**Robotic welding cell: a six-axis arm beside a positioner that turns the work**

**Who and why**
- Metal-furniture shops weld tube frames by hand and can't find welders. They buy through welding dealers, whose fitters install and service the cell.
- We build special machines in small lots: 100 cells a year, no press dies or permanent moulds, and two fitters in one assembly bay.

**The work**
- First job: a 4 kg armrest of 2 mm steel tube, 660 × 430 mm, with seams on both faces.
- Later jobs: up to 600 × 500 mm.
- Up to 250 kg of work and jig, its centre up to 150 mm off the turning axis.
- Turned face down in 4 s.
- Loading height 850 to 1,150 mm.

**The arm**
- 6 kg at the tool flange, its centre up to 100 mm ahead and 100 mm off axis.
- Reach at least 1.3 m, first axis to wrist centre.
- IP54, among spatter and grinding dust.

**Welding and safety**
- MIG at up to 350 A. Welding current must not reach bearings, gears, motors or earth wires.
- A power cut must not let an axis drop. A burst air hose must not release the work.

**Must fit**
- Tool flange ISO 9409-1-40-4-M6.
- Arm foot: four M16 on a 300 mm square, as dealers also sell the arm alone.
- Concrete floor with M16 anchors.
- 220 V three-phase, 3 kW for the drives; air at 6 bar.
- Fixed parts within 2.0 × 2.3 m; no single lift above 650 kg.

**Service**
- Any motor can be changed with the arm standing, and taught programs then run again.

**Not included**
- Control cabinet, welding source, wire feeder, guarding.

## Design

**Turning 250 kg beside an arm**

The work sets the layout. Its seams lie on both faces, so the turning axis must be horizontal. The load asks for 250 × 9.81 × 0.15 = 368 N m. Half-second ramps to 60°/s add about 47 N m, even with all the mass at 0.3 m radius.

A headstock alone would leave one end free for loading. But with its plate and brackets the load comes to about 3.4 kN, 665 mm from the reducer's face, or 2.3 kN m on its bearings. With a tailstock, over a span of 1,375 mm, this falls to 3/16 × 3.4 × 1.375 = 0.88 kN m for a uniform beam. I take the tailstock. The plate bends more easily than its brackets, which leaves more on the head, so that moment must be worked out and held against the reducer's rating before release.

I put the axis 1,000 mm above the floor for loading, and 1,000 mm from J1. The level plate's near edge then lies 432 mm from the front of the arm's shoulder drum. The pedestal is 545 mm high, which brings the shoulder to 1,005 mm, level with the work.

One floor frame under everything would hold arm and table in register, but it would be a lift of more than 845 kg. I split the cell into two floor units, estimated at 275 and 570 kg. Their register then depends on the floor, so programs are touched up on site.

**The arm, joint by joint**

The links are 150 mm out to J2, 590 to J3, 140 across and 685 to the wrist centre. Reach is 150 + 590 + √(140² + 685²) = 1,439 mm.

I estimate the moving masses at 18 kg for the upper arm, 22 for the elbow, 11 for the forearm and 4 for the wrist. Stretched level, J2 holds (18 × 0.3 + 22 × 0.7 + 11 × 1.15 + 4 × 1.33 + 6 × 1.52) × 9.81 = 470 N m. A 1.5 kW motor of 4.78 N m, a 2:1 spur pair and an 82:1 cycloidal reducer give 627 N m at 80% efficiency. The reducer is rated at 630.

J3 holds about 170 N m and has 285. J1's motor lifts no weight; its 314 N m brings the stretched arm, about 66 kg m², to 175°/s in some 0.65 s.

At the wrist the load's centre lies up to √(232² + 100²) = 253 mm from the J5 axis. With the wrist's own weight that makes 17 N m on J4 and J5, which have 33 and 22. J6 needs 5.9 and has 12.8. J4 pays for its hollow reducer: seals and grease take 1.2 of the 2.03 N m that reach its input.

Every motor has a spring-applied brake. J2's holds 5.7 × 164 = 935 N m.

Sand casting suits a hundred arms a year: it needs only patterns and core boxes, and cores make closed, hollow links. Most machined faces get 2 to 3 mm of stock, and heavy bosses on thin walls need risers or chills. Base and turret are ductile iron, since their weight doesn't load J2. From the upper arm outward the load-carrying castings are A356. Iron is 2.6 times as dense, and every kilogram there loads J2.

Stress doesn't size the upper arm. Its two 9 mm side walls, 63 mm deep and 101 mm between centres, see about 9 MPa at 470 N m. Stiffness and casting walls do. The two hand holes keep a 28 mm web between them, so the box still resists twisting.

**Cables through four axes**

An outside hose pack is easy to change, but it hangs in the spatter. I lead the harness inside. At J1 it rolls as a loop in a ring 79 mm wide round the reducer's post, which leaves the motor upright on the axis. At J2 and J3 it passes through hollow reducers, so those motors sit to one side and drive by spur gears. At J4 it runs through a pipe, and the motor drives by belt.

The J5 and J6 motors sit in the wrist body, behind the fork. Belts, and for J6 a pair of mitre gears, take the drive onward, so none of the harness crosses J5.

Felt at the J1 gap, shaft seals, covers bedded in sealant and sintered vent plugs keep dust out.

**350 A on a turning table**

A return lead bolted to the plate is simplest, but a 70 mm² cable would twist through ±180° close to the welds. Instead the current goes by a copper strap to the tail flange, then through the steel tail shaft and a copper ring to two 200 A brushes. At its screw holes the strap has (30 − 9) × 3.04 = 64 mm², or 5.5 A/mm².

That only works if no other path exists. The tail bearing stands on laminate with bushed screws. At the head a G10 disc leaves 2.5 mm between faceplate and reducer; cups under the eight screws and a bush round the pin complete the break.

The disc must also pass the torque. At 50 N m an M10 gives 29 kN, say 25 after settling, so friction carries 8 × 25 × 0.2 × 50 = 2,000 N m against the drive's peak of 1,505. This needs sanded, dry faces: at a friction of 0.15 it would fall just short of the peak. The work needs only 415 N m, so the drive's peak must be limited until a test has shown the friction. Under a washer the G10 bears 29,000 / 160 = 181 MPa, so the cups are turned from plate, with the plies flat.

**Frame and fixture**

Pedestal, columns, head housing and brackets are laser-cut S235, welded; the floor frame is 50.8 mm square tube. Welding pulls them, so the reducer ring's seat, the brackets' uprights and the tail flange are milled afterwards. Shims set the spindle's height, and slots in the tail's foot, 10 mm each way, line it up.

The fixture plate is 12.7 mm thick, 850 × 600 mm, with windows under the three main joints and the rail's two end plates. Closed plate there would hide 30 mm of seam at each end from the torch. The rail's locators stop 22 mm short of these seams, clear of the windows. The plate comes off with six screws, once the copper strap and the lines under it are undone, and dowels bring it back to its place. The locators are brass, which sheds spatter. Three bought swing clamps pull 0.6 × π/4 × (32² − 16²) = 362 N each. Check valves in their ports hold them shut if a hose bursts, and the table turns only while all three report closed. Their hoses and switch cable run through the 20 mm bore of the tail shaft.

**Building and servicing it**

The harness loop is laid in the open base before the turret comes down with its J1 drive. The J2 drive and upper arm follow. Elbow and wrist are built on the bench, so the two fitters can work apart. Last come covers, torch and mastering.

The J1 motor lifts 24 mm into a niche under the drum, draws back and comes out upward. J4's is the slowest to change, since its motor plate surrounds the wrist's harness. Each brake leaves with its motor, and the arm or a heavy jig could then fall on the fitter. So the service manual calls for the arm, its hand and the table to be propped or slung before any motor is unscrewed. Each axis has two reamed zero holes, so a gauge restores its zero after a motor change.

**Check against the brief**

- Armrest on both faces: not yet met, and to be tested seam by seam. Five windows open the underside at the main joints and the rail's end plates, but the model has none under the eye. Before its release the plate must be opened there too, which costs some stiffness. Still to be worked out are the torch's way to that seam, 24 mm above the plate between the leg's locators and the eye's seat, which of these must move, and a new way for the clamp lines that cross beneath. Later jobs: room met, with 668 × 600 mm clear between the brackets; the torch's access is to be tested with each job.
- 250 kg at 150 mm: torque met, 415 N m with ramps against 627. Stiffness is the weak spot: that load at mid-plate sags it 2,450 × 762³ / (48 × 210,000 × 102,400) = 1 mm, and more with the windows or off the turning axis. Heavy jobs need a stiff jig, bolted down, because the clamps pull only 1,086 N together. The plate has no holes for one yet; they must be added.
- Turned in 4 s: met, 180 / 60 + 0.5 = 3.5 s. Loading height: met, 1,010 mm.
- 6 kg at the flange: static torque met on every axis; full-speed cycles to be tested, J4 with cold grease above all.
- Reach: met, 1,439 mm.
- IP54: to be tested.
- 350 A: the brushes are rated for 400 A if they share it evenly, which is to be measured. Insulation to be tested on each cell, 1 megohm at 500 V before the return lead is connected. The brushes are the table's only connection, so their wear must be watched.
- Power cut: met; each brake holds more than its axis's static load. J5's is the tightest, with 0.38 × 24/22 × 80 = 33 N m against 17. Burst hose: met by the check valves.
- Tool flange, foot pattern and anchors: met, with four M6 on a 40 mm circle, four M16 on a 300 mm square, and 18 and 22 mm holes for the M16 anchors.
- 3 kW: to be tested. The motors' ratings add up to 5.1 kW, so the program mustn't run them all hard at once. 220 V and air at 6 bar: met, as the motors and clamps are made for them.
- Floor space: met, 1.77 × 2.03 m with the arm's plugs.
- Heaviest lift: 570 kg by estimate, to be weighed.
- Motor change and return to taught programs: to be tested.

Two limits remain. With this torch the controller must keep J5 above −95° while J6 turns the torch's tail toward the forearm. And the switch cable in the tail shaft flexes on about 30 mm radius, under 7 times its 4.5 mm, where moving robot cable commonly asks for 10. It must get a wider loop or a thinner cable, and then its life needs a test.

design.py (build123d, millimetres) builds the pieces and their assembly, and ends with product, the parts list, where each made piece names the folder of its shop programs. Its other words: bodies: what moves as one, the first standing still; joins: how the copies of a body hold; joints: a tree, each at 0 in the pose drawn; after: joints that move first; couples: gears, screws, belts and cables; order: each copy with the way it comes from, and how far; show: about six seconds of the product at work; stands: false if it is held, hung or bolted down; mounted: what a wall, door or bench holds; carries: the load of its use; yearly: how many are made in a year; spec: the ratings, loads, sizes and flows of such a product; drives: what moves each axis; tools: tool points with their payload; harnesses: wires and cables with their ends, holds and runs, cut to length. Part 1 of 5:

FILE: design.py
"""Robotic welding cell: a six-axis 6 kg arm on a pedestal, beside a head-and-tailstock positioner with its fixture."""
import functools
import math
from collections import namedtuple
from contextlib import contextmanager

from build123d import *


# ---------------------------------------------------------------- ways to say where a feature lies
# A feature runs along "x", "y" or "z"; its centre is given in the two other coordinates, in their order.
O = (0, 0)
ADD, CUT = Mode.ADD, Mode.SUBTRACT
PITCH = {3: 0.5, 4: 0.7, 5: 0.8, 6: 1, 8: 1.25, 10: 1.5, 12: 1.75, 16: 2}
CLEARANCE = {3: 3.4, 4: 4.5, 5: 5.5, 6: 6.6, 8: 9, 10: 11, 12: 13.5, 16: 18}
COUNTERBORE = {3: 6.5, 4: 7.6, 5: 10, 6: 11, 8: 15, 10: 18}
WASHERS = {4: (4.3, 9, 0.8), 8: (8.4, 16, 1.6), 10: (10.5, 20, 2), 12: (13, 24, 2.5), 16: (17, 30, 3)}  # ISO 7089: bore, outside, thickness
LEAD = 0.5  # lead-in chamfer of bores, spigots and shaft ends
EDGE_BREAK = 0.5  # the cut edges of large plates are ground off so far, at 45 degrees, where a hand or a cable meets them
PLAY = 0.04  # a spigot is so much under its bore
TIGHT = 0.02  # the seat of a pressed bearing is so much under its ring
SLIP = 0.02  # and that of a sliding one so much over
SKIM = 1  # stock on a face that is cut after welding
STOCK = 3  # machining stock on castings
CORD, GLAND, GLAND_W = 2.5, 1.9, 3.2  # an O-ring's cord, and the depth and width of its seat
FLAT = 3.5  # from the axis of an 8 mm shaft to the flat for a set screw
POINT, CARBIDE_POINT = 0.3, 0.18  # a drill's point, in diameters
# Each axis has two reamed zero holes, one in each of its links; a two-pin gauge enters both when the axis stands at 0
ZERO_D, ZERO_DEPTH = 4, 4
VENT_D, VENT_L = 8, 10  # porous plugs keep dust out of the holes that air and drain the links

# head: the face under the heads; face: where the thread begins
Bolts = namedtuple("Bolts", "axis points head face d length kind", defaults=["ISO4762"])


def spot(axis, centre, w):
    u, v = centre
    return Vector({"x": (w, u, v), "y": (u, w, v), "z": (u, v, w)}[axis])


def on(axis, centre, w, way=1):
    """A place on an axis, with its z along it."""
    return Plane(spot(axis, centre, w), spot(axis, (1, 0), 0), spot(axis, O, way)).location


def sign(value):
    return 1 if value > 0 else -1


def polar(r, angle, centre=O):
    return centre[0] + r * math.cos(math.radians(angle)), centre[1] + r * math.sin(math.radians(angle))


def circle_of(d, count, centre=O, start=None):
    return [polar(d / 2, (180 / count if start is None else start) + k * 360 / count, centre) for k in range(count)]


def grid(us, vs):
    return [(u, v) for u in us for v in vs]


def both(value, middle=0):
    return middle - value, middle + value


# ---------------------------------------------------------------- stock plate and tube
T2, T3, T5, T6, T10, T13, T16, T19 = 1.9, 3.04, 4.76, 6.35, 9.53, 12.7, 15.88, 19.05
TUBE, TUBE_WALL, TUBE_R = 50.8, 3.175, 6  # stock tube with round corners

# ---------------------------------------------------------------- axes and pose
PEDESTAL_H = 545
SHOULDER = (150, 460)  # J2, out from J1 and above the foot
UPPER_ARM, OFFSET, FOREARM, HAND_L = 590, 140, 685, 132  # J2 to J3, J3 to J4, along J4 to J5, J5 to the flange
TABLE_X, TABLE_Z = 1000, 1000
POSE = {"J1": 6, "J2": -11.5, "J3": 35, "J4": 0, "J5": 27, "J6": 0, "table": 8}  # from an upright upper arm, a level forearm and a level table
LIMITS = {"J1": (-165, 165), "J2": (-75, 135), "J3": (-170, 83), "J4": (-180, 180), "J5": (-130, 130), "J6": (-360, 360), "table": (-180, 180)}
ARM_TOP, BARREL, WRIST, SPINDLE = (0, UPPER_ARM), (0, OFFSET), (FOREARM, 0), (0, TABLE_Z)

FLOOR = Location()
BASE = Pos(0, 0, PEDESTAL_H)
TURRET = BASE * Rot(0, 0, POSE["J1"])
ARM = TURRET * Pos(spot("y", SHOULDER, 0)) * Rot(0, POSE["J2"], 0)
ELBOW = ARM * Pos(0, 0, UPPER_ARM) * Rot(0, POSE["J3"], 0)
FORE = ELBOW * Pos(0, 0, OFFSET) * Rot(POSE["J4"], 0, 0)
HAND = FORE * Pos(FOREARM, 0, 0) * Rot(0, POSE["J5"], 0)
TOOL = HAND * Rot(POSE["J6"], 0, 0)
STAND = Pos(TABLE_X, 0, 0)
TABLE = STAND * Pos(0, 0, TABLE_Z) * Rot(0, POSE["table"], 0)

# ---------------------------------------------------------------- bought drives
# A reducer's output face is at z = 0 and its case behind. flange: (diameter, front, back); ring and hub: (circle, count, thread, screw length).
Reducer = namedtuple("Reducer", "flange body length output ring hub input pipe")
LARGE = Reducer((190, 12, 26), 152, 62, 130, (172, 12, 8, 30), (100, 8, 10, 35), (58, 71), (35, 27, 96))  # cycloidal, size 190
MEDIUM = Reducer((140, 11, 21), 112, 50, 96, (127, 12, 6, 25), (74, 8, 8, 25), (50, 58), (28, 25, 81))  # cycloidal, size 140
ROLL = Reducer((142, 10, 19), 116, 50, 112, (131, 8, 5, 20), (100, 12, 5, 20), (40, 64), None)  # strain wave, size 32
SMALL = Reducer((78, 21, 27), 60, 27, 48, (69, 6, 4, 16), (30, 6, 5, 20), (8, 45), None)  # strain wave, size 17
# A motor's flange face is at z = 0, its shaft toward +z. shaft and cap: (diameter, length); sockets: how far behind the face.
Motor = namedtuple("Motor", "square body cap flange pilot circle screw shaft sockets block")
M750_FLAT = Motor(116, 130, (80, 40), 12, 95, 130, 8, (19, 35), (45, 85), 16)
M1500 = Motor(100, 130, (80, 35), 10, 95, 115, 8, (19, 44), (70, 105, 45), 16)
M750 = Motor(80, 112, (64, 40), 8, 70, 90, 5, (19, 35), (68, 96), 16)
M400 = Motor(60, 100, (50, 20), 8, 50, 70, 4, (14, 30), (58, 82), 10)
M100 = Motor(40, 82, (36, 18), 8, 30, 46, 4, (8, 25), (48, 72), 10)
SOCKET_HALF, PILOT_H = 10, 2.5
SPIGOT, SPIGOT_H, REAR_CIRCLE = 100, 5, 130  # on the back of a large reducer
KEYS = {14: (5, 9.3, 18), 19: (6, 12.3, 24)}  # DIN 6885, by shaft: width, from the axis to the top of the keyway, length
KEY_W, KEY_TOP, _ = KEYS[19]
MODULE, BACKLASH = 1.5, 0.12
LARGE_TEETH, MEDIUM_TEETH = (60, 30), (53, 27)  # wheel, pinion
BELT_PITCH, BELT_W, J4_BELT_W, BELT_T, PULLEY_HUB = 3, 6, 9, 1.3, 10  # HTD 3M; a pulley is longer than its belt is wide by hub and flanges
PULLEY_L = PULLEY_HUB + BELT_W
PULLEYS = {22: (8, BELT_W, 3, 1), 24: (8, BELT_W, 3, 1), 30: (14, J4_BELT_W, 4, 1), 48: (25, J4_BELT_W, 4, 2)}  # by teeth: bore, belt, thread and number of set screws
J4_TEETH, J5_TEETH, J6_TEETH = (48, 30), (24, 22), (24, 24)  # driven, motor
MITRE_MODULE, MITRE_TEETH, MITRE_BACK, MITRE_FRONT = 1.25, 20, 23, 9
RATIO = {"J1": 164, "J2": 82, "J3": 76, "J4": 50, "J5": 80, "J6": 50, "table": 82}  # of the reducer alone
DOWELS = {4: 10, 6: 20, 8: 16, 12: 30}  # ISO 2338: length by diameter
HUB_PINS = {LARGE: 8, MEDIUM: 6, ROLL: 4}  # diamond pins as long as these dowels: tight in the link, sliding in the reducer's output


def ring_bolts(unit, axis, centre, face, way):
    """The screws through a reducer's flange; face and way are those of its output."""
    d, count, thread, length = unit.ring
    return Bolts(axis, circle_of(d, count, centre), face - way * unit.flange[1], face - way * unit.flange[2], thread, length)


def hub_bolts(unit, axis, centre, face, way, grip):
    d, count, thread, length = unit.hub
    return Bolts(axis, circle_of(d, count, centre), face + way * grip, face, thread, length)


def hub_pin(unit, centre=O):
    """The place of the pin that clocks a link on a reducer's output."""
    return [polar(unit.hub[0] / 2, 0, centre)]


def motor_bolts(motor, axis, centre, face, way, length):
    return Bolts(axis, circle_of(motor.circle, 4, centre), face - way * motor.flange, face, motor.screw, length)


# ---------------------------------------------------------------- pedestal
FLOOR_PLATE, FLOOR_CORNER, ANCHORS = 600, 38, 250  # eight holes for M16 floor anchors
TOP_PLATE, TOP_CORNER = 400, 18
POST, RIB_AT, RIB_FOOT, RIB_TOP = 266, 105, 158, 48  # a square box with two tapered ribs on each wall
SHIM_D = 38  # the arm and the head housing stand on shims, whose gauges are picked at assembly
PEDESTAL_TOP = -T2  # from the foot of the arm
POST_H = PEDESTAL_H + PEDESTAL_TOP - 2 * T19

# ---------------------------------------------------------------- base
FOOT, FOOT_T, FOOT_WAIST = 340, 25, 163
BASE_D, BASE_H, IRON_WALL, BASE_FLOOR = 320, 151, 8, 12
BOX_BACK, BOX_STEP, BOX_HALF, BOX_LOW, BOX_SHELF, BOX_TOP = -235, -195, 97, 30, 148, 188  # the connector box
J1_FACE = 135
FOOT_BOLTS = Bolts("z", grid(both(150), both(150)), FOOT_T - 2, -T2, 16, 45)
FOOT_PINS = [(150, -122), (-150, 122)]  # a round pin and a diamond pin
JACK_HOLES = grid(both(122), both(150))
J1_HUB = hub_bolts(LARGE, "z", O, J1_FACE, -1, 20)
J1_RING = ring_bolts(LARGE, "z", O, J1_FACE, -1)
PANEL_FACE = BOX_BACK - T5
PANEL_BOLTS = Bolts("x", grid(both(90), (42, 109, 176)), PANEL_FACE, BOX_BACK, 4, 10)
SOCKETS = [(-46, 94), (46, 94)]  # motors and brakes, encoders
SOCKET_HOLES = grid(both(16), both(41.5))  # heavy-duty housing, size 10B
SOCKET_BOLTS = Bolts("x", [(y + u, z + v) for y, z in SOCKETS for u, v in SOCKET_HOLES], PANEL_FACE - 5, PANEL_FACE, 4, 10)
BOARD_SIZE, BOARD_T, BOARD_AT, BOARD_X = (130, 44), 1.6, (0, 112), -168
BOARD_HOLES = grid(both(60), both(17))
BOARD_PLUGS = {"J1": (-42, 10), **{f"J{n + 2}": (45 - 18 * n, -9) for n in range(6)}, "J8": (44, 12)}
ENCODER_PINS = ["+5V", "GND", "DATA{}+", "DATA{}-", "BACKUP", "GND", "SCREEN"]
INLET_PINS = ENCODER_PINS[:2] + [pin.format(axis) for axis in range(6, 0, -1) for pin in ENCODER_PINS[2:4]] + ["SENSE", "SCREEN"]
BOARD_BOLTS = Bolts("x", [(BOARD_AT[0] + u, BOARD_AT[1] + v) for u, v in BOARD_HOLES], BOARD_X - BOARD_T, BOARD_X, 3, 8)
BATTERY_Z, BATTERY_WINDOW, BATTERY_LID = 166, (both(44), (147, 177)), (both(60), (142, 184))
BATTERY_BOLTS = Bolts("x", grid(both(35), [BATTERY_Z]), PANEL_FACE + 5, PANEL_FACE, 3, 8)
BATTERY_LID_BOLTS = Bolts("x", grid(both(52), [sum(BATTERY_LID[1]) / 2]), PANEL_FACE - T5, PANEL_FACE, 4, 10)
OVERRUN = 2  # degrees from the end of a range to its buffer
J1_LUG_HALF, J1_STOP_R, J1_STOP_Z, J1_BUFFER_T = 12, (165, 190), (156, 188), 18
J1_STOP = LIMITS["J1"][1] + OVERRUN
BASE_ZERO_Z = 133  # the boss of the J1 zero hole
LUG_T = 1  # a ring terminal under a screw's head
BASE_EARTH = Bolts("x", [(-62, 161)], -212 - LUG_T, -212, 4, 10)

# ---------------------------------------------------------------- turret
SKIRT_LOW, DECK, DECK_T = BASE_H + 2.5, 225, 10
WIPER_T = 3  # a felt ring closes the gap under the skirt
DRUM_R, DRUM_FAR, DRUM_WALL = 118, 140, 7  # the round housing of the J2 drive
J2_FACE = -96
DRUM_NEAR = J2_FACE + LARGE.flange[2]
J1_MOTOR_Z, J1_SOCKET = 240, 22  # its face, and how deep its shaft sits in the input gear
J1_LIFT = J1_SOCKET + 2  # the motor is lifted so far, drawn back from under the drum, and lifted out
SIDE_FACE, SIDE_BACK = -169, -110  # the cable box beside the J1 motor
SIDE_SHAPE = [(-102, 205, 14), (124, 205, 14), (124, 314, 22), (88, 330, 30), (44, 322, 25), (5, 361, 30), (-32, 373, 50), (-76, 358, 50), (-102, 318, 50)]
GROMMET, GROMMET_T = ((-88, -48), (268, 335), 14), 4  # the window by which the J1 motor's plugs leave the side box
J1_LEADS = {"power": ((-66, 285), 4.4), "encoder": ((-66, 325), 3.4)}  # place, diameter
J1_MOTOR_BOLTS = motor_bolts(M750_FLAT, "z", O, J1_MOTOR_Z, -1, 25)
J2_RING = ring_bolts(LARGE, "y", SHOULDER, J2_FACE, -1)
LUG_ANGLE, BLOCK_ANGLE, BLOCK_R, BLOCK_T = 10, 22, (96, 126), 25.4  # half the arcs of the J2 stop's lug and blocks
STOP_PAD_W, PAD_T, PAD_ANGLE = 22, 25, 13  # the pad on a block's end, and the arc that it takes
J2_BLOCKS = [limit + sign(limit) * (OVERRUN + LUG_ANGLE + PAD_ANGLE + BLOCK_ANGLE) for limit in LIMITS["J2"]]
BLOCK_SCREWS = [(105, 90 + a) for a in (-15, -5, 5, 15)]  # radius, angle
J2_STOPS = Bolts("y", [polar(r, a - turn, SHOULDER) for turn in J2_BLOCKS for r, a in BLOCK_SCREWS], DRUM_NEAR - 17, DRUM_NEAR, 8, 30)
SIDE_PAD_TOP = 338
GUIDE_BLOCK, GUIDE_BLOCK_FACE = ((-152, -122), (242, 306)), 148
SIDE_PAD_BOLTS = Bolts("z", grid((80, 102), [-143]), SIDE_PAD_TOP, SIDE_PAD_TOP - 6, 5, 6, "ISO7380")  # they close the holes for the clamp of a torch cable
SIDE_BOLTS = Bolts("y", [(-93, 214), (-25, 211), (47, 211), (115, 214), (118, 295), (48, 318), (-32, 364.5), (-96, 300)], SIDE_FACE - T3, SIDE_FACE, 4, 10, "ISO7380")
EARS_Y, EAR_T, EAR_HOLE = (DRUM_NEAR + 9, DRUM_FAR - 21), 14, [(50, 558)]  # for the lifting gear
DRAIN, BLOCK_HOLE = [(170, 272)], [(137, -137)]  # for the fixture of the mill; the first then airs the drum
CHEEK_HOLES, DECK_HOLES = grid([-68], (280, 322)), [polar(112, a) for a in (125, 160, 200, 235)]  # for the fixture of the mill; those in the deck are then plugged
SHOULDER_DOME = 54
SHOULDER_BOLTS = Bolts("y", [polar(DRUM_R - 8, a, SHOULDER) for a in (0, 60, 120, 180)] + [(73, 291), (196, 291)], DRUM_FAR + 7, DRUM_FAR, 5, 16)
J1_BACK, J1_NIPPLE = J1_FACE + LARGE.length, (0, 232.5)
ADAPTER_BOLTS = Bolts("z", circle_of(REAR_CIRCLE, 8), J1_BACK + 10, J1_BACK, 6, 20)

# the gear case of J2 and of the table, behind its reducer
LARGE_MOTOR = (0, -MODULE * sum(LARGE_TEETH) / 2)
CASE_BACK, CASE_ROOM, SEAL_W = -112, -90, 7
CASE_BOLTS = Bolts("z", circle_of(REAR_CIRCLE, 6, start=-30)[:5], -92, -LARGE.length, 6, 40)  # the pinion stands over the sixth hole
CASE_MOTOR_BOLTS = motor_bolts(M1500, "z", LARGE_MOTOR, CASE_BACK, 1, 20)
CASE_NIPPLE, CASE_OUTLET = (0, 40), (40, -5)
LARGE_WHEEL_BOLTS = Bolts("z", circle_of(48, 4), -LARGE.input[1] - 10, -LARGE.input[1], 4, 16)
MEDIUM_WHEEL_BOLTS = Bolts("z", circle_of(40, 4), -MEDIUM.input[1] - 10, -MEDIUM.input[1], 4, 16)
WHEEL_W, PINION_W, PINION_L, PINION_HUB, PINION_BORE = 12, 14, 28, 32, M1500.shaft[0]

# ---------------------------------------------------------------- upper arm
HUB_R, TOP_R, ARM_HALF, ARM_WALL = 88, 61, (57, 53), 7
HUB_FACE, ARM_OUT, ARM_IN, CAP_SEAT = -165, -214, -151, -110  # the arm is cranked outward between its hubs
J3_FACE = -62
J2_HUB = hub_bolts(LARGE, "y", O, J2_FACE, -1, 20)  # on hardened washers, like those of J3
J3_HUB = hub_bolts(MEDIUM, "y", ARM_TOP, J3_FACE, -1, 14)
HUB_RECESS, CAP_D = 136, 108
ARM_LUG = ((-126, -110), (494, 520))
ARM_BOSSES = grid(both(31), (166, 384))  # for the clamps of a torch cable, and plugged until then
ARM_DRAIN = -124  # face of the two drain bosses
HATCH_HALF, HATCH_Z, HATCH_FACE = 44, (256, 422), ARM_IN + 2
HAND_HOLES = [(295, 64, 54), (380, 76, 60)]  # place along the arm, width, height; the web between them keeps the arm a closed box against twisting
HATCH_BOLTS = Bolts("y", grid(both(HATCH_HALF - 6), (HATCH_Z[0] + 8, sum(HATCH_Z) / 2, HATCH_Z[1] - 8)), HATCH_FACE + T3, HATCH_FACE, 4, 10, "ISO7380")
GUIDE_BOLTS = Bolts("y", circle_of(66, 3, start=30), J2_HUB.head - 3, J2_HUB.head, 4, 10)
GUIDE_BACK, GUIDE_WALL, GUIDE_NECK, GUIDE_SLOT, GUIDE_PLAY = -129, 3, 16, 12, 0.5  # the hub guide's channel: its back, its wall, its neck between two screw heads, the harness's way in, room for sealant
ARM_EARTH = Bolts("y", [(20, 362)], -196 + LUG_T, -196, 4, 10)
CAP_BOLTS = Bolts("y", circle_of(100, 3, ARM_TOP, 90), CAP_SEAT - T3, CAP_SEAT, 3, 8, "ISO7380")

# ---------------------------------------------------------------- elbow
BARREL_D, BARREL_BACK, COLLAR_D, COLLAR, ELBOW_WALL = 152, -85, 160, (212, 238), 6
BULGE_OUT, BULGE_LOW, BULGE_TOP, BULGE_FRONT = 145, 85, 197, 135  # round the J4 motor
WEB_NEAR, WEB_FAR, WEB_R, REAR_DEPTH = -38, 25, 73, 33  # the web carries the J3 drive
J3_MOTOR, J3_MOTOR_Y, J3_ROOM = polar(MODULE * sum(MEDIUM_TEETH) / 2, 165), 28, 13
J4_FACE, J4_MOTOR = 240, (94, OFFSET)
LID_X, LID_Z, LID_FACE = (-35, 72), (100, 166), -97
J3_RING = ring_bolts(MEDIUM, "y", O, J3_FACE, -1)
J3_MOTOR_BOLTS = motor_bolts(M750, "y", J3_MOTOR, J3_MOTOR_Y, -1, 16)
J3_STOP_R, J3_STOP_ANGLE, J3_BUFFER_D, J3_BUFFER_L, J3_STUD = 93, 46.5, 32, 30, 12  # one buffer serves both ends of the range
J3_STOP, J3_STOP_SEAT = polar(J3_STOP_R, J3_STOP_ANGLE), -72
J3_NIPPLE, J3_OUTLET, J3_BACK = (2, -36), (0, 38), J3_FACE + MEDIUM.length
J4_RING = ring_bolts(ROLL, "x", BARREL, J4_FACE, 1)
J4_PLATE_BOLTS = Bolts("x", [(-59, OFFSET), (75, 101), (82, 180)], -T10, 0, 4, 16)
J4_MOTOR_BOLTS = Bolts("x", circle_of(M400.circle, 4, J4_MOTOR), -T10 - WASHERS[4][2], 0, 4, 16)
TAKE_UP = 0.75  # the J4 motor shifts so far either way, to tension its belt
J4_BELT_X, PIPE_D, PIPE_WALL, PIPE_END, BUSH_D = -11, 15.875, 0.9, -38, 21
ROLL_FLAT = 11.7  # from the axis of the J4 drive shaft to its flats
STEADY_POST = 25
STEADY_BOLTS = Bolts("x", grid([-33], both(9, OFFSET)), -T10 - STEADY_POST - T5, -T10, 4, 40)
LID_BOLTS = Bolts("y", grid((LID_X[0] + 7, LID_X[1] - 7), (LID_Z[0] + 7, LID_Z[1] - 7)), LID_FACE - T3, LID_FACE, 4, 10, "ISO7380")
LID_PLUG = (18, 131)
FAR_LID = Pos(89, BULGE_OUT + 3 + LID_FACE, 7) * Rot(0, 0, 180)  # a second lid, over the J4 motor's plugs
FAR_LID_X, FAR_LID_Z = [FAR_LID.position.X - x for x in LID_X[::-1]], [FAR_LID.position.Z + z for z in LID_Z]
FAR_LID_BOLTS = LID_BOLTS._replace(points=[(FAR_LID.position.X - x, FAR_LID.position.Z + z) for x, z in LID_BOLTS.points], head=BULGE_OUT + 3 + T3, face=BULGE_OUT + 3)
REAR_BOLTS = Bolts("x", [polar(66, a, BARREL) for a in (90, 150, 210, 270)] + [(122, 186.5), (122, 95.5)], BARREL_BACK - 8, BARREL_BACK, 4, 16)
DUCT_BOLTS = Bolts("y", [(58, 20), (44, -34)], WEB_FAR + 3, WEB_FAR, 4, 10)
HOOD_BACK, HOOD_FLOOR = -74, J3_MOTOR[1] + M750.square / 2 + 0.3  # the duct reaches back over the plugs of the J3 motor
DUCT_TOP = BULGE_LOW + 10
BULGE_BOLTS = Bolts("x", grid([98], both(38, OFFSET)) + [(130, OFFSET)], BULGE_FRONT, BULGE_FRONT - ELBOW_WALL, 5, 12, "ISO7380")  # they close the holes for the fixture of the mill
FEEDER_X, FEEDER_Y, FEEDER_TOP = (-36, 115), 26, 219

# ---------------------------------------------------------------- forearm, wrist, torch
TUBE_D, TUBE_FLATS, TUBE_END = 86, 84, 372
WRIST_BACK, FORK_ROOT, WRIST_HALF_H = 452, 585, 44
CHEEK_IN, CHEEK_OUT, CHEEK_R, CHEEK_X, COVER_OUT = 48, 66, 50, (496, 692), 98  # both covers alike
J5_MOTOR, J6_MOTOR, BELT_Y = (550, 0), (496, 0), 74
HAND_HALF_W, HAND_R, HAND_FRONT = 45, 42, 88
J6_FACE = HAND_FRONT + SMALL.length
J4_HUB = hub_bolts(ROLL, "x", O, J4_FACE, 1, 10)
NECK_BOLTS = Bolts("x", circle_of(58, 8), TUBE_END - 10, TUBE_END, 6, 20)
J5_RING = Bolts("y", circle_of(SMALL.ring[0], SMALL.ring[1], WRIST), CHEEK_OUT + 6, CHEEK_OUT, 4, 16)
J5_HUB = hub_bolts(SMALL, "y", O, HAND_HALF_W, -1, 12)
SLEEVE_BOLTS = Bolts("y", circle_of(62, 4, WRIST), -CHEEK_OUT - 6, -CHEEK_OUT, 4, 16)
SPACER_T = 2  # mitre gear and pulley bear on the cross shaft's bearings through spacer rings, whose gauge sets the backlash
SLEEVE_END = -MITRE_BACK - SPACER_T
J6_RING = ring_bolts(SMALL, "x", O, J6_FACE, 1)
J6_HUB = Bolts("x", circle_of(38, 8), J6_FACE + 4, J6_FACE, 3, 10)
SLIDE_SCREWS = grid(both(32), [0])  # the slotted motor plates tension the belts
SLIDE_MOTOR_BOLTS = Bolts("z", circle_of(M100.circle, 4), T3, 0, 4, 10)
SLIDE_BOLTS = [Bolts("y", [(x + u, v) for u, v in SLIDE_SCREWS], way * (CHEEK_OUT + T3 + WASHERS[4][2]), way * CHEEK_OUT, 4, 10) for (x, _), way in ((J5_MOTOR, 1), (J6_MOTOR, -1))]
COVER_BOLTS = [Bolts("y", grid((500, 580, 652), both(43)) + [(735, 0)], way * (CHEEK_OUT + 8), way * CHEEK_OUT, 4, 16) for way in (1, -1)]
TOOL_PILOT, TOOL_RECESS, TOOL_DOWEL = 50, 25, (0, 20)  # ISO 9409-1-40-4-M6
BRACKET_X = (HAND_L - 3, HAND_L - 3 + T19)
TOOL_BOLTS = Bolts("x", circle_of(40, 4), HAND_L + 10, HAND_L, 6, 20)
TORCH, TORCH_BACK, TORCH_FRONT, NECK_R, NECK_ANGLE, NECK_L = (0, 110), 66, 322, 70, 58, 86  # its cable package comes with the welding source
TORCH_BOLTS = Bolts("x", grid([0], both(16, TORCH[1])), BRACKET_X[1] - 10, BRACKET_X[1], 5, 20)
TORCH_PINS = grid(both(11), [TORCH[1] + 12])  # the torch goes on one way only
NECK_END = polar(NECK_R, 90 - NECK_ANGLE, (TORCH_FRONT + 4, TORCH[1] - NECK_R))

# ---------------------------------------------------------------- positioner
FRAME_L, FRAME_W, PAD_W = 2030, 700, 70  # the floor frame; the columns stand on pads
TUBE_TOP = T10 + TUBE
TUBE_Z, PAD_TOP = TUBE_TOP - TUBE / 2, TUBE_TOP + T16
FOOT_TOP = PAD_TOP + T19
TAIL_FOOT, HEAD_FOOT = 390, 438  # along the frame
TAIL_Y, HEAD_Y = (TAIL_FOOT - FRAME_L) / 2, (FRAME_L - HEAD_FOOT) / 2
FOOT_HOLES_X, FOOT_HOLE_IN = (-300, -100, 100, 300), 35
TAB_X, TAB_W, TAB_HOLE, TABS_Y = (290, 412), 95, 380, (-967, -657, 610, 967)
COLUMN, WINDOW = (380, 254), (both(70), (62, 177))
GUSSET_X, GUSSET_Y, GUSSET_H, GUSSET_NOSE = 165, 100, 202, 12
RISER, PILLOW_H, PILLOW_Y, PILLOW_FOOT, LAMINATE_T = 53.975, 57.2, -735, 21, 3.175  # UCP210 on an insulating plate
HOUSING_FOOT = 799
TAIL_TOP, HEAD_TOP = TABLE_Z - PILLOW_H - LAMINATE_T - T2 - RISER, HOUSING_FOOT - T2
TAIL_H, HEAD_H = TAIL_TOP - T19 - FOOT_TOP, HEAD_TOP - T19 - FOOT_TOP
TAIL_PLATE, HEAD_PLATE = (500, 320), (520, 320)
HOOD_HALF, HOOD_FLAT, HOOD_TOP, HOOD_Y, HOOD_LIP = 220, 138, 1235, (-948, -672), 16  # over the tail bearing
HOUSING_HALF, HOUSING_Y, HOUSING_LOW, HOUSING_TOP = 201, (685, 953), HOUSING_FOOT + T19, 1195  # the box round the table drive
RING_D, RING_SPIGOT, RING_FACE, RING_SEAT = 320, 258, 666, HOUSING_Y[0] + SKIM
J7_FACE = RING_FACE - LARGE.flange[2]
FACEPLATE_D, FACEPLATE_FACE = 260, 618
# The faceplate is insulated from the reducer by a disc, a cup under each screw and a bush round the pin
DISC_D, DISC_PLAY, DISC_T, DISC_FLOOR, DISC_BORE = LARGE.flange[0], 0.16, T5, 2.5, 32
DISC_SEAT = J7_FACE - DISC_FLOOR
CUP_D, CUP_NECK, CUP_PLAY, CUP_FLOOR, CUP_WEB = 24, 14, 0.4, 2, 7  # counterbore, hole, play in both, laminate under the washer, steel under the cup
CUP_SEAT = DISC_SEAT - CUP_WEB
PIN_BUSH_D, PIN_BUSH_SEAT, BUSH_END = 12, DISC_SEAT - 8, J7_FACE - LEAD  # bush and cups end inside the disc, clear of the reducer
HOUSING_BOLTS = Bolts("z", grid(both(232), (HEAD_Y - 140, HEAD_Y, HEAD_Y + 140)), HOUSING_LOW, HEAD_TOP, 12, 35)
EYES = grid(both(232), both(78, HEAD_Y))
RING_BOLTS = Bolts("y", circle_of(292, 12, SPINDLE), RING_FACE, RING_SEAT, 10, 35)
FRONT_HOLDS = circle_of(289, 6, SPINDLE, 0)  # holes for the fixture of the mill
GUARD_BOLTS = [Bolts("x", grid([HOUSING_Y[0] + T19 / 2], (850, 1005, 1170)), way * HOUSING_HALF, way * (HOUSING_HALF - 6), 5, 6, "ISO7380") for way in (1, -1)]  # they close the holes for an arc screen
J7_RING = ring_bolts(LARGE, "y", SPINDLE, J7_FACE, -1)
J7_HUB = hub_bolts(LARGE, "y", O, J7_FACE, -1, DISC_FLOOR + CUP_WEB + CUP_FLOOR)._replace(length=25, kind="DIN7984")  # low heads stay clear of the bracket
ROOF_BOLTS = Bolts("z", grid(both(HOUSING_HALF - T13 / 2), (725, 930)) + [(0, HOUSING_Y[0] + T19 / 2)], HOUSING_TOP + T3, HOUSING_TOP, 5, 12, "ISO7380")
BACK_BOLTS = Bolts("y", grid(both(HOUSING_HALF - T13 / 2), (850, 1005, 1160)), HOUSING_Y[1] + T3, HOUSING_Y[1], 5, 12, "ISO7380")
HEAD_EARTH = Bolts("z", [(-150, 850)], HOUSING_LOW + LUG_T, HOUSING_LOW, 4, 10)
HEAD_SOCKETS = [(-130, 880), (-85, 880)]
HOOD_BOLTS = Bolts("z", grid(both(105), (HOOD_Y[0] - 10, HOOD_Y[1] + 10)), TAIL_TOP + T2, TAIL_TOP, 5, 12, "ISO7380")
PILLOW_BOLTS = Bolts("z", grid(both(79.5), [PILLOW_Y]), TABLE_Z - PILLOW_H + PILLOW_FOOT + LAMINATE_T + WASHERS[16][2], TAIL_TOP + RISER, 16, 50)
SHAFT_END, RETURN_Y, RETURN_D = -852, (-850, -780), 88
RETURN_BORE, RETURN_SHRINK = 48, 0.08  # the ring is shrunk onto a bare seat
BRUSHES_Y, INSULATOR_T = both(18, sum(RETURN_Y) / 2), 12
BAR_TOP = TAIL_TOP + INSULATOR_T + T10
EARTH_AT, AIR_AT, SWITCH_AT = (62, sum(RETURN_Y) / 2), grid(both(26), [-915]), (0, -915)
BRUSH_BOLTS = Bolts("z", grid(both(28), BRUSHES_Y), BAR_TOP + 7, BAR_TOP, 5, 16)
BAR_BOLTS = Bolts("z", grid((-48, 84), BRUSHES_Y), BAR_TOP, BAR_TOP - T10, 5, 20)
INSULATOR_BOLTS = Bolts("z", grid((-70, 106), BRUSHES_Y), BAR_TOP - T10, TAIL_TOP, 5, 20)

# ---------------------------------------------------------------- table and fixture, about the turning axis
PLATE_HALF, PLATE_Y, PLATE_TOP, PLATE_R = 300, (-450, 400), 10, 30
PLATE_LOW = PLATE_TOP - T13
TAIL_SHIFT = -32
TAIL_END = Pos(0, TAIL_SHIFT, 0) * Rot(0, 0, 180)  # the tail's bracket is the head's, turned round
SHELF_HALF, SHELF_EDGE, UPRIGHT_HALF_H = 118, 318, 66
UPRIGHT_FACE = FACEPLATE_FACE + SKIM - T19
TAIL_FLANGE = TAIL_SHIFT - FACEPLATE_FACE
FLANGE_BACK, FLANGE_HALF_H = TAIL_FLANGE + SKIM - T16, UPRIGHT_HALF_H + 2
UPRIGHT_BOLTS = Bolts("y", grid((-68, 0, 68), both(44)), UPRIGHT_FACE + 6, FACEPLATE_FACE, 10, 25)
SHELF_BOLTS = Bolts("z", grid((-76, 0, 76), [365]), PLATE_TOP + T13, PLATE_TOP, 10, 25)
UPRIGHT_PINS, UPRIGHT_PIN_IN, SHELF_PINS, SHELF_PIN_IN = grid(both(72), [-16]), DOWELS[8] / 2, grid(both(100), [340]), 6
UPRIGHT_HOLDS = grid(both(34), both(44))  # holes for the fixture of the mill
STRAP_X, STRAP_W, STRAP_Y, STRAP_STEP = 52, 30, (-667, -412), -600  # the copper strap from the plate to the tail flange
STRAP_BOLTS = [Bolts("z", [(STRAP_X, y)], z - T3 - WASHERS[8][2], z, 8, 16) for y, z in ((-428, PLATE_LOW), ((TAIL_FLANGE + FLANGE_BACK) / 2, -FLANGE_HALF_H))]
WORK_TOP, KINK, LEG_ANGLE, LEG_L, EYE_AT = PLATE_TOP + 50, (-138, -75), 254, 168, (-186, -324)  # the workpiece
# A locator: length, width, height, its screws, its places (x, y, angle), and the width of its foot, if it has one.
# Its +y face, with a lead-in, stands 0.5 off the work, and is set closer in its screws' clearance.
Locator = namedtuple("Locator", "length width height holes places foot", defaults=[0])
LOCATOR_GRIP, LOCATOR_LEAD, LEAD_ANGLE = 20, 3, 30


def beside_leg(along, off, side):
    return *polar(off, LEG_ANGLE + side, polar(along, LEG_ANGLE, KINK)), LEG_ANGLE + side + 90


LOCATORS = {
    "Side locator": Locator(38, 25.4, 31.75, grid(both(9), [0]), [(x, y, 90 * sign(x)) for x, y in grid(both(48.2), (28, 134))] + [beside_leg(22, 38.2, -90)]),
    "Long locator": Locator(78, 31.75, 31.75, grid(both(24), [0]), [beside_leg(120, 41.4, side) for side in both(90)]),
    "Stepped locator": Locator(78, 38.1, 44.45, grid(both(24), [-8]), [(154.5, -68, 90)], 22),
    "Tall locator": Locator(54, 25.4, 50.8, grid(both(15), [0]), [(x, 191.8, 0) for x in both(118)]),
    "End locator": Locator(28, 19.05, 50.8, grid(both(7), [-1]), [(x, 195, 0) for x in both(164)]),
}
CLAMP_BODY, CLAMP_H, CLAMP_BORE, CLAMP_REACH, PAD_H, PAD_L = 45, 80, 32, 97, 42, 28
CLAMP_STROKE, CLAMP_RESERVE = 20, 5  # a clamp swings in, then pulls straight down, and meets the work with stroke in reserve
CLAMP_LIFT = CLAMP_STROKE - CLAMP_RESERVE
ROD_D, ROD_FLATS, SPINDLE_L, SPINDLE_IN = 16, 11, 60, 18
PISTON, VANE_D = (16, 44), 26  # with the pad on the work; the piston carries the vane drive that swings the rod
# centre, way of the arm, lift, swing, turn of the body; the second swings only 60 degrees, and so lands clear of the T-joint
Clamp = namedtuple("Clamp", "centre angle lift swing turn")
CLAMPS = [Clamp((-100, 74), 0, 0, 90, -90), Clamp((11, -164), 0, CLAMP_LIFT, 60, 0), Clamp((-246, -97), LEG_ANGLE, CLAMP_LIFT, 90, LEG_ANGLE - 270)]
CLAMP_HOLES = circle_of(45, 2, start=45)
CLAMP_BOLTS = Bolts("z", [p for clamp in CLAMPS for p in circle_of(45, 2, clamp.centre, 45 + clamp.turn)], PLATE_LOW, PLATE_TOP, 6, 20)
LINES_Z, CLAMP_PORTS = PLATE_LOW - 14, {"shut": -7, "open": 0, "switch": 7}  # hoses and leads lie under the plate
MANIFOLD_AT, MANIFOLD_PORTS = (-20, -365), {"shut": (-30, -18, -6), "open": (6, 18, 30)}
SENSOR_BOX_AT, SENSOR_PORTS = (80, -365), (-15, 0, 15)
MANIFOLD_HOLES, SENSOR_BOX_HOLES = grid(both(44), [0]), grid(both(30), [0])
MANIFOLD_BOLTS = Bolts("z", [(x + u, y + v) for (x, y), holes in ((MANIFOLD_AT, MANIFOLD_HOLES), (SENSOR_BOX_AT, SENSOR_BOX_HOLES)) for u, v in holes], PLATE_LOW - 8, PLATE_LOW, 5, 16)
# tie mounts: centre, way and diameter of the bundle; they keep it 70 mm from the windows
MOUNTS = {"middle": ((11, -262), 90, 15), "side": ((-246, -185), 90, 13), "edge": ((-250, 5), 70, 9), "far": ((-180, 74), 0, 9)}
MOUNT_H, MOUNT_SCREW = 7, 17
MOUNT_BOLTS = Bolts("z", [polar(MOUNT_SCREW, way - 90, centre) for centre, way, _ in MOUNTS.values()], PLATE_LOW - 3, PLATE_LOW, 4, 10, "ISO7380")
SEAT_BOLT = Bolts("z", [EYE_AT], PLATE_LOW, PLATE_TOP, 6, 20)

# ---------------------------------------------------------------- cast bridges for the harness's ties
# the bundle's middle, its way, the way to the wall, the distance to it, the bundle's diameter
Tie = namedtuple("Tie", "at along toward reach d")
LOOP_R, LOOP_LOW, LOOP_HIGH, LOOP_FIXED, LOOP_MOVING = 132, 34, 168, -144, -62
TIES = {
    "Base": {"base": Tie((*polar(LOOP_R, LOOP_FIXED), LOOP_LOW), (*polar(1, LOOP_FIXED + 90), 0), (0, 0, -1), 24, 15)},
    "Turret": {"skirt": Tie((*polar(LOOP_R, LOOP_MOVING), LOOP_HIGH), (*polar(1, LOOP_MOVING + 90), 0), (0, 0, 1), 50, 15),
               "side": Tie((25, -140, 280), (1, 0, 0), (0, 1, 0), 25, 14),
               "trunk": Tie((90, 72, 296), (0, 0.6, 0.8), (-1, 0, 0), 24, 14),
               "drum": Tie((62, 95, 455), (0, 0, 1), (-1, 0, 0), 25, 11)},
    "Upper arm": {name: Tie((0, -182, z), (0, 0, 1), (0, -1, 0), 27, 11) for name, (z, _, _) in zip(("arm low", "arm high"), HAND_HOLES)},
    "Elbow housing": {"duct": Tie((30, 100, 58), (0, -1, 0), (0, 0, 1), 29, 11), "barrel": Tie((-22, 56, 175), (-1, 0, 0), (0, 0, 1), 18, 8)},
    "Wrist body": {"neck": Tie((420, 0, 0), (1, 0, 0), (0, 0, 1), 37, 8)},
}


# ================================================================ features
CUTS = {}  # for each piece, its machined features in the order in which they are drawn
_open = []


def piece(make):
    """Builds a piece once, and keeps the list of its machined features."""
    @functools.cache
    @functools.wraps(make)
    def build():
        _open.append(CUTS.setdefault(make.__name__, []))
        part = make()
        _open.pop()
        return part
    return build


def machined(kind, **sizes):
    if _open:
        _open[-1].append({"kind": kind, **sizes})


def outline(*corners):
    """A sketch through corners (u, v), or (u, v, radius) where they are rounded."""
    with BuildSketch() as sketch:
        points = [c[:2] for c in corners]
        turn = sum(a[0] * b[1] - a[1] * b[0] for a, b in zip(points, points[1:] + points[:1]))
        Polygon(*points[::sign(turn)], align=None)
        for u, v, r in (c for c in corners if len(c) > 2 and c[2]):
            fillet(sketch.vertices().sort_by_distance((u, v, 0))[0], r)
    return sketch.sketch


def rect(us, vs, r=0):
    return outline((us[0], vs[0], r), (us[1], vs[0], r), (us[1], vs[1], r), (us[0], vs[1], r))


def octagon(us, vs, c):
    (a, b), (p, q) = us, vs
    return outline((a + c, p), (b - c, p), (b, p + c), (b, q - c), (b - c, q), (a + c, q), (a, q - c), (a, p + c))


def wrap(*circles, inset=0):
    """A sketch that runs anticlockwise round circles (u, v, radius) like a belt; a negative radius is a hollow."""
    circles = [(u, v, r - inset) for u, v, r in circles]
    spans = []
    for a, b in zip(circles, circles[1:] + circles[:1]):
        way = math.degrees(math.atan2(b[1] - a[1], b[0] - a[0]) + math.asin((a[2] - b[2]) / math.dist(a[:2], b[:2])))
        spans.append((polar(a[2], way - 90, a), polar(b[2], way - 90, b), polar(1, way)))
    with BuildSketch() as sketch:
        with BuildLine():
            for (start, end, way), (onward, _, _) in zip(spans, spans[1:] + spans[:1]):
                Line(start, end)
                TangentArc(end, onward, tangent=way)
        make_face()
    return sketch.sketch


def slot(a, b, width):
    return wrap((*a, width / 2), (*b, width / 2))


def inset(shape, by):
    with BuildSketch() as sketch:
        add(shape)
        offset(amount=-by)
    return sketch.sketch


def laid(axis, sketch, w):
    return on(axis, O, w, -1 if axis == "y" else 1) * sketch


def prism(axis, sketch, start, end, mode=ADD, edge=0, edge0=0):
    """A sketch extruded from start to end; edge rounds the rim at the end, edge0 at the start."""
    way = spot(axis, O, sign(end - start))
    with BuildPart() as body:
        extrude(laid(axis, sketch, start), abs(end - start), dir=way)
        for index, r in ((-1, edge), (0, edge0)):
            if r:
                fillet(body.faces().sort_by(Axis((0, 0, 0), way))[index].edges(), r)
    add(body.part, mode=mode)


def rod(axis, centres, d, start, end, mode=ADD, edge=0, lead=0):
    """Cylinders from start to end; edge rounds their end, lead chamfers it."""
    with BuildPart() as body:
        Cylinder(d / 2, abs(end - start), align=(Align.CENTER, Align.CENTER, Align.MIN))
        if edge or lead:
            (fillet if edge else chamfer)(body.edges().sort_by(Axis.Z)[-1], edge or lead)
    with Locations(*[on(axis, c, start, sign(end - start)) for c in (centres if isinstance(centres, list) else [centres])]):
        add(body.part, mode=mode)


def spun(axis, centres, profile, mode=ADD):
    """A closed profile of (diameter, place along the axis), revolved at each centre."""
    with BuildPart() as body:
        revolve(Plane.XZ * outline(*[(d / 2, w) for d, w in profile]), Axis.Z)
    with Locations(*[on(axis, c, 0) for c in (centres if isinstance(centres, list) else [centres])]):
        add(body.part, mode=mode)


def stepped(steps, inside, lead):
    """The line of a turned face from steps (diameter, from, to[, diameter at the end]), with its outer corners chamfered."""
    line, out = [], -1 if inside else 1
    for k, (d, a, b, *cone) in enumerate(steps):
        end = cone[0] if cone else d
        before = (steps[k - 1][3:] or steps[k - 1])[0] if k else None
        after = steps[k + 1][0] if k + 1 < len(steps) else None
        broken = [lead and not cone and (other is None or out * (d - other) > 2 * lead) for other in (before, after)]
        points = [(d - 2 * out * lead, a), (d, a + lead)] if broken[0] else [(d, a)]
        points += [(end, b - lead), (end - 2 * out * lead, b)] if broken[1] else [(end, b)]
        line += [p for p in points if not line or p != line[-1]]
    return line


def turned(axis, centre, outer, inner=(), lead=LEAD):
    outside, inside = stepped(outer, False, lead), stepped(inner, True, lead)
    spun(axis, centre, outside + (inside or [(0, outside[0][1]), (0, outside[-1][1])])[::-1])
    machined("turn", axis=axis, centre=centre, outside=outside, inside=inside)


def seat(axis, centre, d, top, floor, mouth=None):
    """A milled round seat, entered from top; mouth: where it has its lead-in."""
    way = sign(floor - top)
    rim = [(d, top)] if mouth is None else [(d + 2 * LEAD, mouth), (d, mouth + way * LEAD)]
    spun(axis, centre, [(0, rim[0][1]), *rim, (d, floor), (0, floor)], CUT)
    machined("seat", axis=axis, centre=centre, d=d, top=top, floor=floor, mouth=mouth)


def bore(axis, centre, d, top, floor):
    seat(axis, centre, d, top, floor, top)


def milled(axis, sketch, top, floor, shoulder=False):
    """A milled face, pocket or window; shoulder: a step that ends at a wall."""
    prism(axis, sketch, top, floor, CUT)
    machined("pocket", axis=axis, sketch=sketch, top=top, floor=floor, shoulder=shoulder)


def drilled(axis, points, d, top, floor, kind="drill"):
    """Through holes; "flat": flat-bottomed counterbores; "ream": reamed."""
    rod(axis, list(points), d, top, floor, CUT)
    machined(kind, axis=axis, points=points, d=d, top=top, floor=floor)


def pin_holes(axis, points, d, top, floor, point=POINT):
    """Blind reamed holes."""
    way, core = sign(floor - top), d - 0.2
    spun(axis, list(points), [(0, top), (d, top), (d, floor + way), (0, floor + way * (1 + point * core))], CUT)
    machined("ream", axis=axis, points=points, d=d, top=top, floor=floor, through=False)


def pin_slot(axis, centre, d, top, floor):
    """A short slot for a dowel that only clocks a piece, which a spigot or another dowel centres."""
    (u, v), width = centre, d + SLIP
    ends = grid(both(0.4, u), [v])
    prism(axis, slot(*ends, width), top, floor, CUT)
    machined("slot", axis=axis, centre=centre, ends=ends, width=width, top=top, floor=floor)


def hub_pin_hole(unit, axis, face, way):
    pin_holes(axis, hub_pin(unit), HUB_PINS[unit], face, face + way * (DOWELS[HUB_PINS[unit]] / 2 + 1), CARBIDE_POINT)


def zero_hole(axis, centre, top, way, point=POINT):
    pin_holes(axis, [centre], ZERO_D, top, top + way * ZERO_DEPTH, point)

def spare_threads(bolts):
    """Blind threads that are only closed by their screws."""
    tapped(bolts.axis, bolts.points, bolts.d, bolts.head, thread_end(bolts))


def countersunk(axis, points, d, across, top, floor):
    spun(axis, list(points), [(0, top), (across, top), (d, top + sign(floor - top) * (across - d) / 2), (d, floor), (0, floor)], CUT)
    machined("drill", axis=axis, points=points, d=d, top=top, floor=floor, countersink=across)


def tapped(axis, points, d, top, floor, through=False):
    core, tip = round(d - PITCH[d] + 0.01, 1), floor + sign(floor - top) * 2 * PITCH[d]
    point = [(0, floor)] if through else [(core, floor), (core, tip), (0, tip + sign(floor - top) * POINT * core)]
    spun(axis, list(points), [(0, top), (d, top), (d, floor), *point], CUT)
    machined("tap", axis=axis, points=points, d=d, core=core, top=top, floor=floor, through=through)


def clear(bolts, sunk=None, end=None):
    """Clearance holes for screws; sunk: the face from which they are counterbored."""
    if sunk is not None:
        drilled(bolts.axis, bolts.points, COUNTERBORE[bolts.d], sunk, bolts.head, "flat")
    drilled(bolts.axis, bolts.points, CLEARANCE[bolts.d], bolts.head, bolts.face if end is None else end)


def thread_end(bolts):
    return bolts.head + sign(bolts.face - bolts.head) * (bolts.length + 1.6 * PITCH[bolts.d])


def tap(bolts, through=None):
    """Threads for screws; through: the far face, if they go right through."""
    tapped(bolts.axis, bolts.points, bolts.d, bolts.face, thread_end(bolts) if through is None else through, through is not None)


def cut_holes(bolts):
    """Clearance holes that the laser cuts."""
    rod(bolts.axis, list(bolts.points), CLEARANCE[bolts.d], bolts.head, bolts.face, CUT)


def break_edges(part, axis, *faces, outside=True, holes=False, where=None):
    """Chamfers a plate's outline and windows; faces: where those lie along the axis; holes: its round holes too; where: which edges."""
    square = part.part
    for w in faces:
        face = min(part.faces().filter_by(Axis((0, 0, 0), spot(axis, O, 1))), key=lambda f: abs(f.center().dot(spot(axis, O, 1)) - w))
        rims = [face.outer_wire()] * outside + [wire for wire in face.inner_wires() if holes or len(wire.edges()) > 4]
        if where:
            rims = [Wire([edge for edge in rim.edges() if where(edge @ 0.5)]) for rim in rims]
        machined("break", axis=axis, square=square, rims=rims, outside=outside, at=w, way=sign(face.normal_at().dot(spot(axis, O, 1))))
        chamfer([edge for rim in rims for edge in rim.edges()], EDGE_BREAK)


def blend(part, r, where=lambda middle: True):
    """Rounds the seam that the last feature has made with the part."""
    fillet([edge for edge in part.edges(Select.NEW) if where(edge @ 0.5)], r)


def bridges(name):
    for tie in TIES[name].values():
        near = tie.d / 2 + 0.5
        with BuildPart() as bridge:
            prism("y", outline((-14, tie.reach), (-14, near, 3), (14, near, 3), (14, tie.reach), (7, tie.reach), (7, near + 6), (-7, near + 6), (-7, tie.reach)), -4, 4)
        add(Plane(tie.at, tie.along, tie.toward) * bridge.part)


def gear_sketch(teeth):
    """Involute teeth of 20 degrees, one of them on +x."""
    pitch = MODULE * teeth / 2
    base, root, tip = pitch * math.cos(math.radians(20)), pitch - 1.25 * MODULE, pitch + MODULE
    involute = lambda r: math.tan(math.acos(base / r)) - math.acos(base / r)
    half = lambda r: math.degrees((math.pi * MODULE / 2 - BACKLASH) / (2 * pitch) + involute(pitch) - involute(max(r, base)))
    radii = [max(root, base), (max(root, base) + tip) / 2, tip]
    with BuildSketch() as sketch:
        with BuildLine():
            for middle in (k * 360 / teeth for k in range(teeth)):
                for side in (-1, 1):
                    ThreePointArc(*[polar(r, middle + side * half(r)) for r in radii])
                    if base > root:
                        Line(*[polar(r, middle + side * half(r)) for r in (root, base)])
                Line(polar(tip, middle - half(tip)), polar(tip, middle + half(tip)))
                Line(polar(root, middle + half(root)), polar(root, middle + 360 / teeth - half(root)))
        make_face()
    return sketch.sketch


# ================================================================ the arm: base and turret
@functools.cache
def base_casting():
    half, inner = FOOT / 2, BASE_D - 2 * IRON_WALL
    side = [(half, -half, 14), (half, -105, 30), (FOOT_WAIST, -70, 30), (FOOT_WAIST, 70, 30), (half, 105, 30)]
    flank = [polar(J1_LUG_HALF + J1_BUFFER_T, J1_STOP + 90, polar(r, J1_STOP)) for r in (J1_STOP_R[0] - 2, J1_STOP_R[1] + 6)]
    with BuildPart() as part:
        prism("z", outline(*[(*polar(math.hypot(x, y), math.degrees(math.atan2(y, x)) + a), r) for a in (0, 90, 180, 270) for x, y, r in side]), -STOCK, FOOT_T, edge=2)  # foot
        prism("y", outline((BOX_BACK - STOCK, BOX_LOW), (-110, BOX_LOW), (-110, BOX_SHELF), (BOX_STEP, BOX_SHELF, 4), (BOX_STEP, BOX_TOP, 5), (BOX_BACK - STOCK, BOX_TOP)), *both(BOX_HALF))  # connector box
        prism("y", outline((BOX_BACK + 12, BOX_LOW + 7), (-110, BOX_LOW + 7), (-110, BOX_SHELF - 7), (BOX_STEP - 7, BOX_SHELF - 7, 6), (BOX_STEP - 7, BOX_TOP - 7, 3), (BOX_BACK + 12, BOX_TOP - 7)), *both(BOX_HALF - 7), CUT)
        prism("x", rect(both(BOX_HALF - 14), (BOX_LOW + 9, BOX_TOP - 9), 6), BOX_BACK - STOCK, BOX_BACK + 12, CUT)
        rod("z", O, BASE_D, 0, BASE_H + STOCK, edge=2)
        blend(part, 4, lambda p: abs(p.Z - FOOT_T) < 0.1)
        rod("x", BOARD_BOLTS.points, 9, -140, BOARD_X - 2)  # bosses for the board
        rod("x", BASE_EARTH.points, 12, BOX_STEP - 5, BASE_EARTH.face - 2)
        prism("z", outline(*flank, *[(x, -y) for x, y in flank[::-1]]), BOX_SHELF - 1, BOX_TOP - 6, edge=2)  # the abutment of the J1 buffers
        prism("z", rect((BOX_STEP - 4, 4 - BASE_D / 2), both(12)), BOX_SHELF - 11, BOX_SHELF - 1)  # it ties the abutment to the wall
        prism("x", rect(both(10), both(11, BASE_ZERO_Z), 4), BASE_D / 2 - 4, BASE_D / 2 + 12, edge=2)  # boss of the zero hole
        rod("z", O, inner, BASE_H + STOCK, BASE_FLOOR, CUT, edge=16)  # the room of the cable loop
        rod("z", O, 146, 0, J1_FACE + 3 + STOCK)  # the post under the reducer
        blend(part, 8)
        rod("z", JACK_HOLES, 20, -STOCK, 6, CUT, edge=2)  # room for the screws that hold it on the mill
        rod("z", O, 128, -STOCK, J1_HUB.head - 2, CUT, edge=4)
        prism("x", rect((-66, 35), (BOX_LOW + 9, 82), 12), -163, -130, CUT)  # cable way
        bridges("Base")
    return part.part


@piece
def make_base():
    with BuildPart() as part:
        add(base_casting())
        milled("z", rect(both(205), both(205)), -STOCK, 0)
        clear(J1_HUB, J1_HUB.head - 2, J1_FACE + 3 + STOCK)
        drilled("z", FOOT_BOLTS.points, CLEARANCE[16], 0, FOOT_T)
        tapped("z", JACK_HOLES, 10, FOOT_T, 6, True)
        seat("z", O, 170, J1_FACE + 3 + STOCK, J1_FACE + 3)
        bore("z", O, LARGE.output, J1_FACE + 3, J1_FACE)
        drilled("z", FOOT_BOLTS.points, 30, FOOT_T, FOOT_BOLTS.head, "flat")
        seat("z", O, BASE_D + 5, BASE_H + STOCK, BASE_H)
        hub_pin_hole(LARGE, "z", J1_FACE, -1)
        drilled("z", FOOT_PINS, 12, 0, FOOT_T, "ream")
        zero_hole("x", (0, BASE_ZERO_Z), BASE_D / 2 + 12, -1)
        milled("x", rect(both(BOX_HALF + 25), (BOX_LOW - 25, BOX_TOP + 25)), BOX_BACK - STOCK, BOX_BACK)
        tap(PANEL_BOLTS)
        drilled("x", BOARD_BOLTS.points, 11, BOARD_X - 2, BOARD_X, "flat")
        tap(BOARD_BOLTS)
        drilled("x", BASE_EARTH.points, 15, BASE_EARTH.face - 2, BASE_EARTH.face, "flat")
        tap(BASE_EARTH)
    return part.part


@piece
def make_connector_plate():
    with BuildPart() as part:
        prism("x", rect(both(BOX_HALF), (BOX_LOW, BOX_TOP), 5), BOX_BACK, PANEL_FACE)
        for y, z in SOCKETS:
            prism("x", rect(both(17.5, y), both(33, z), 3), BOX_BACK, PANEL_FACE, CUT)
        cut_holes(PANEL_BOLTS)
        tap(SOCKET_BOLTS, BOX_BACK)
        prism("x", rect(*BATTERY_WINDOW, 4), BOX_BACK, PANEL_FACE, CUT)
        tap(BATTERY_LID_BOLTS, BOX_BACK)
    return part.part


@piece
def make_battery_lid():
    """The battery comes out on it, and the connector plate stays shut."""
    with BuildPart() as part:
        prism("x", rect(*BATTERY_LID, 5), PANEL_FACE, BATTERY_LID_BOLTS.head)
        cut_holes(BATTERY_LID_BOLTS)
        tap(BATTERY_BOLTS, BATTERY_LID_BOLTS.head)
    return part.part


@piece
def make_dust_wiper():
    with BuildPart() as part:
        rod("z", O, BASE_D - 1, 0, WIPER_T)
        rod("z", O, BASE_D - 2 * IRON_WALL + 1, 0, WIPER_T, CUT)
    return part.part


def drum_sketch(by=0, low=False):
    """The shoulder drum with the trunk under it; low: down to the deck."""
    foot = [(82, DECK + 2, 20), (126, DECK + 2, 20), (168, 294, 40)] if low else [(82, 300, 20), (184, 300, 20)]
    return wrap((*SHOULDER, DRUM_R), (22, 360, -40), *foot, inset=by)


def motor_room(by, mode):
    """What the top of the J1 motor sweeps as it is lifted, and so much more"""
    half, shoulder = M750_FLAT.square / 2 + by, J1_MOTOR_Z + M750_FLAT.body
    prism("z", octagon(both(half), both(half), 0.3 * half), shoulder - 10, shoulder + J1_LIFT + by, mode, edge=3)
    rod("z", O, M750_FLAT.cap[0] + 2 * by, shoulder, shoulder + M750_FLAT.cap[1] + J1_LIFT + by, mode, edge=by + 2)
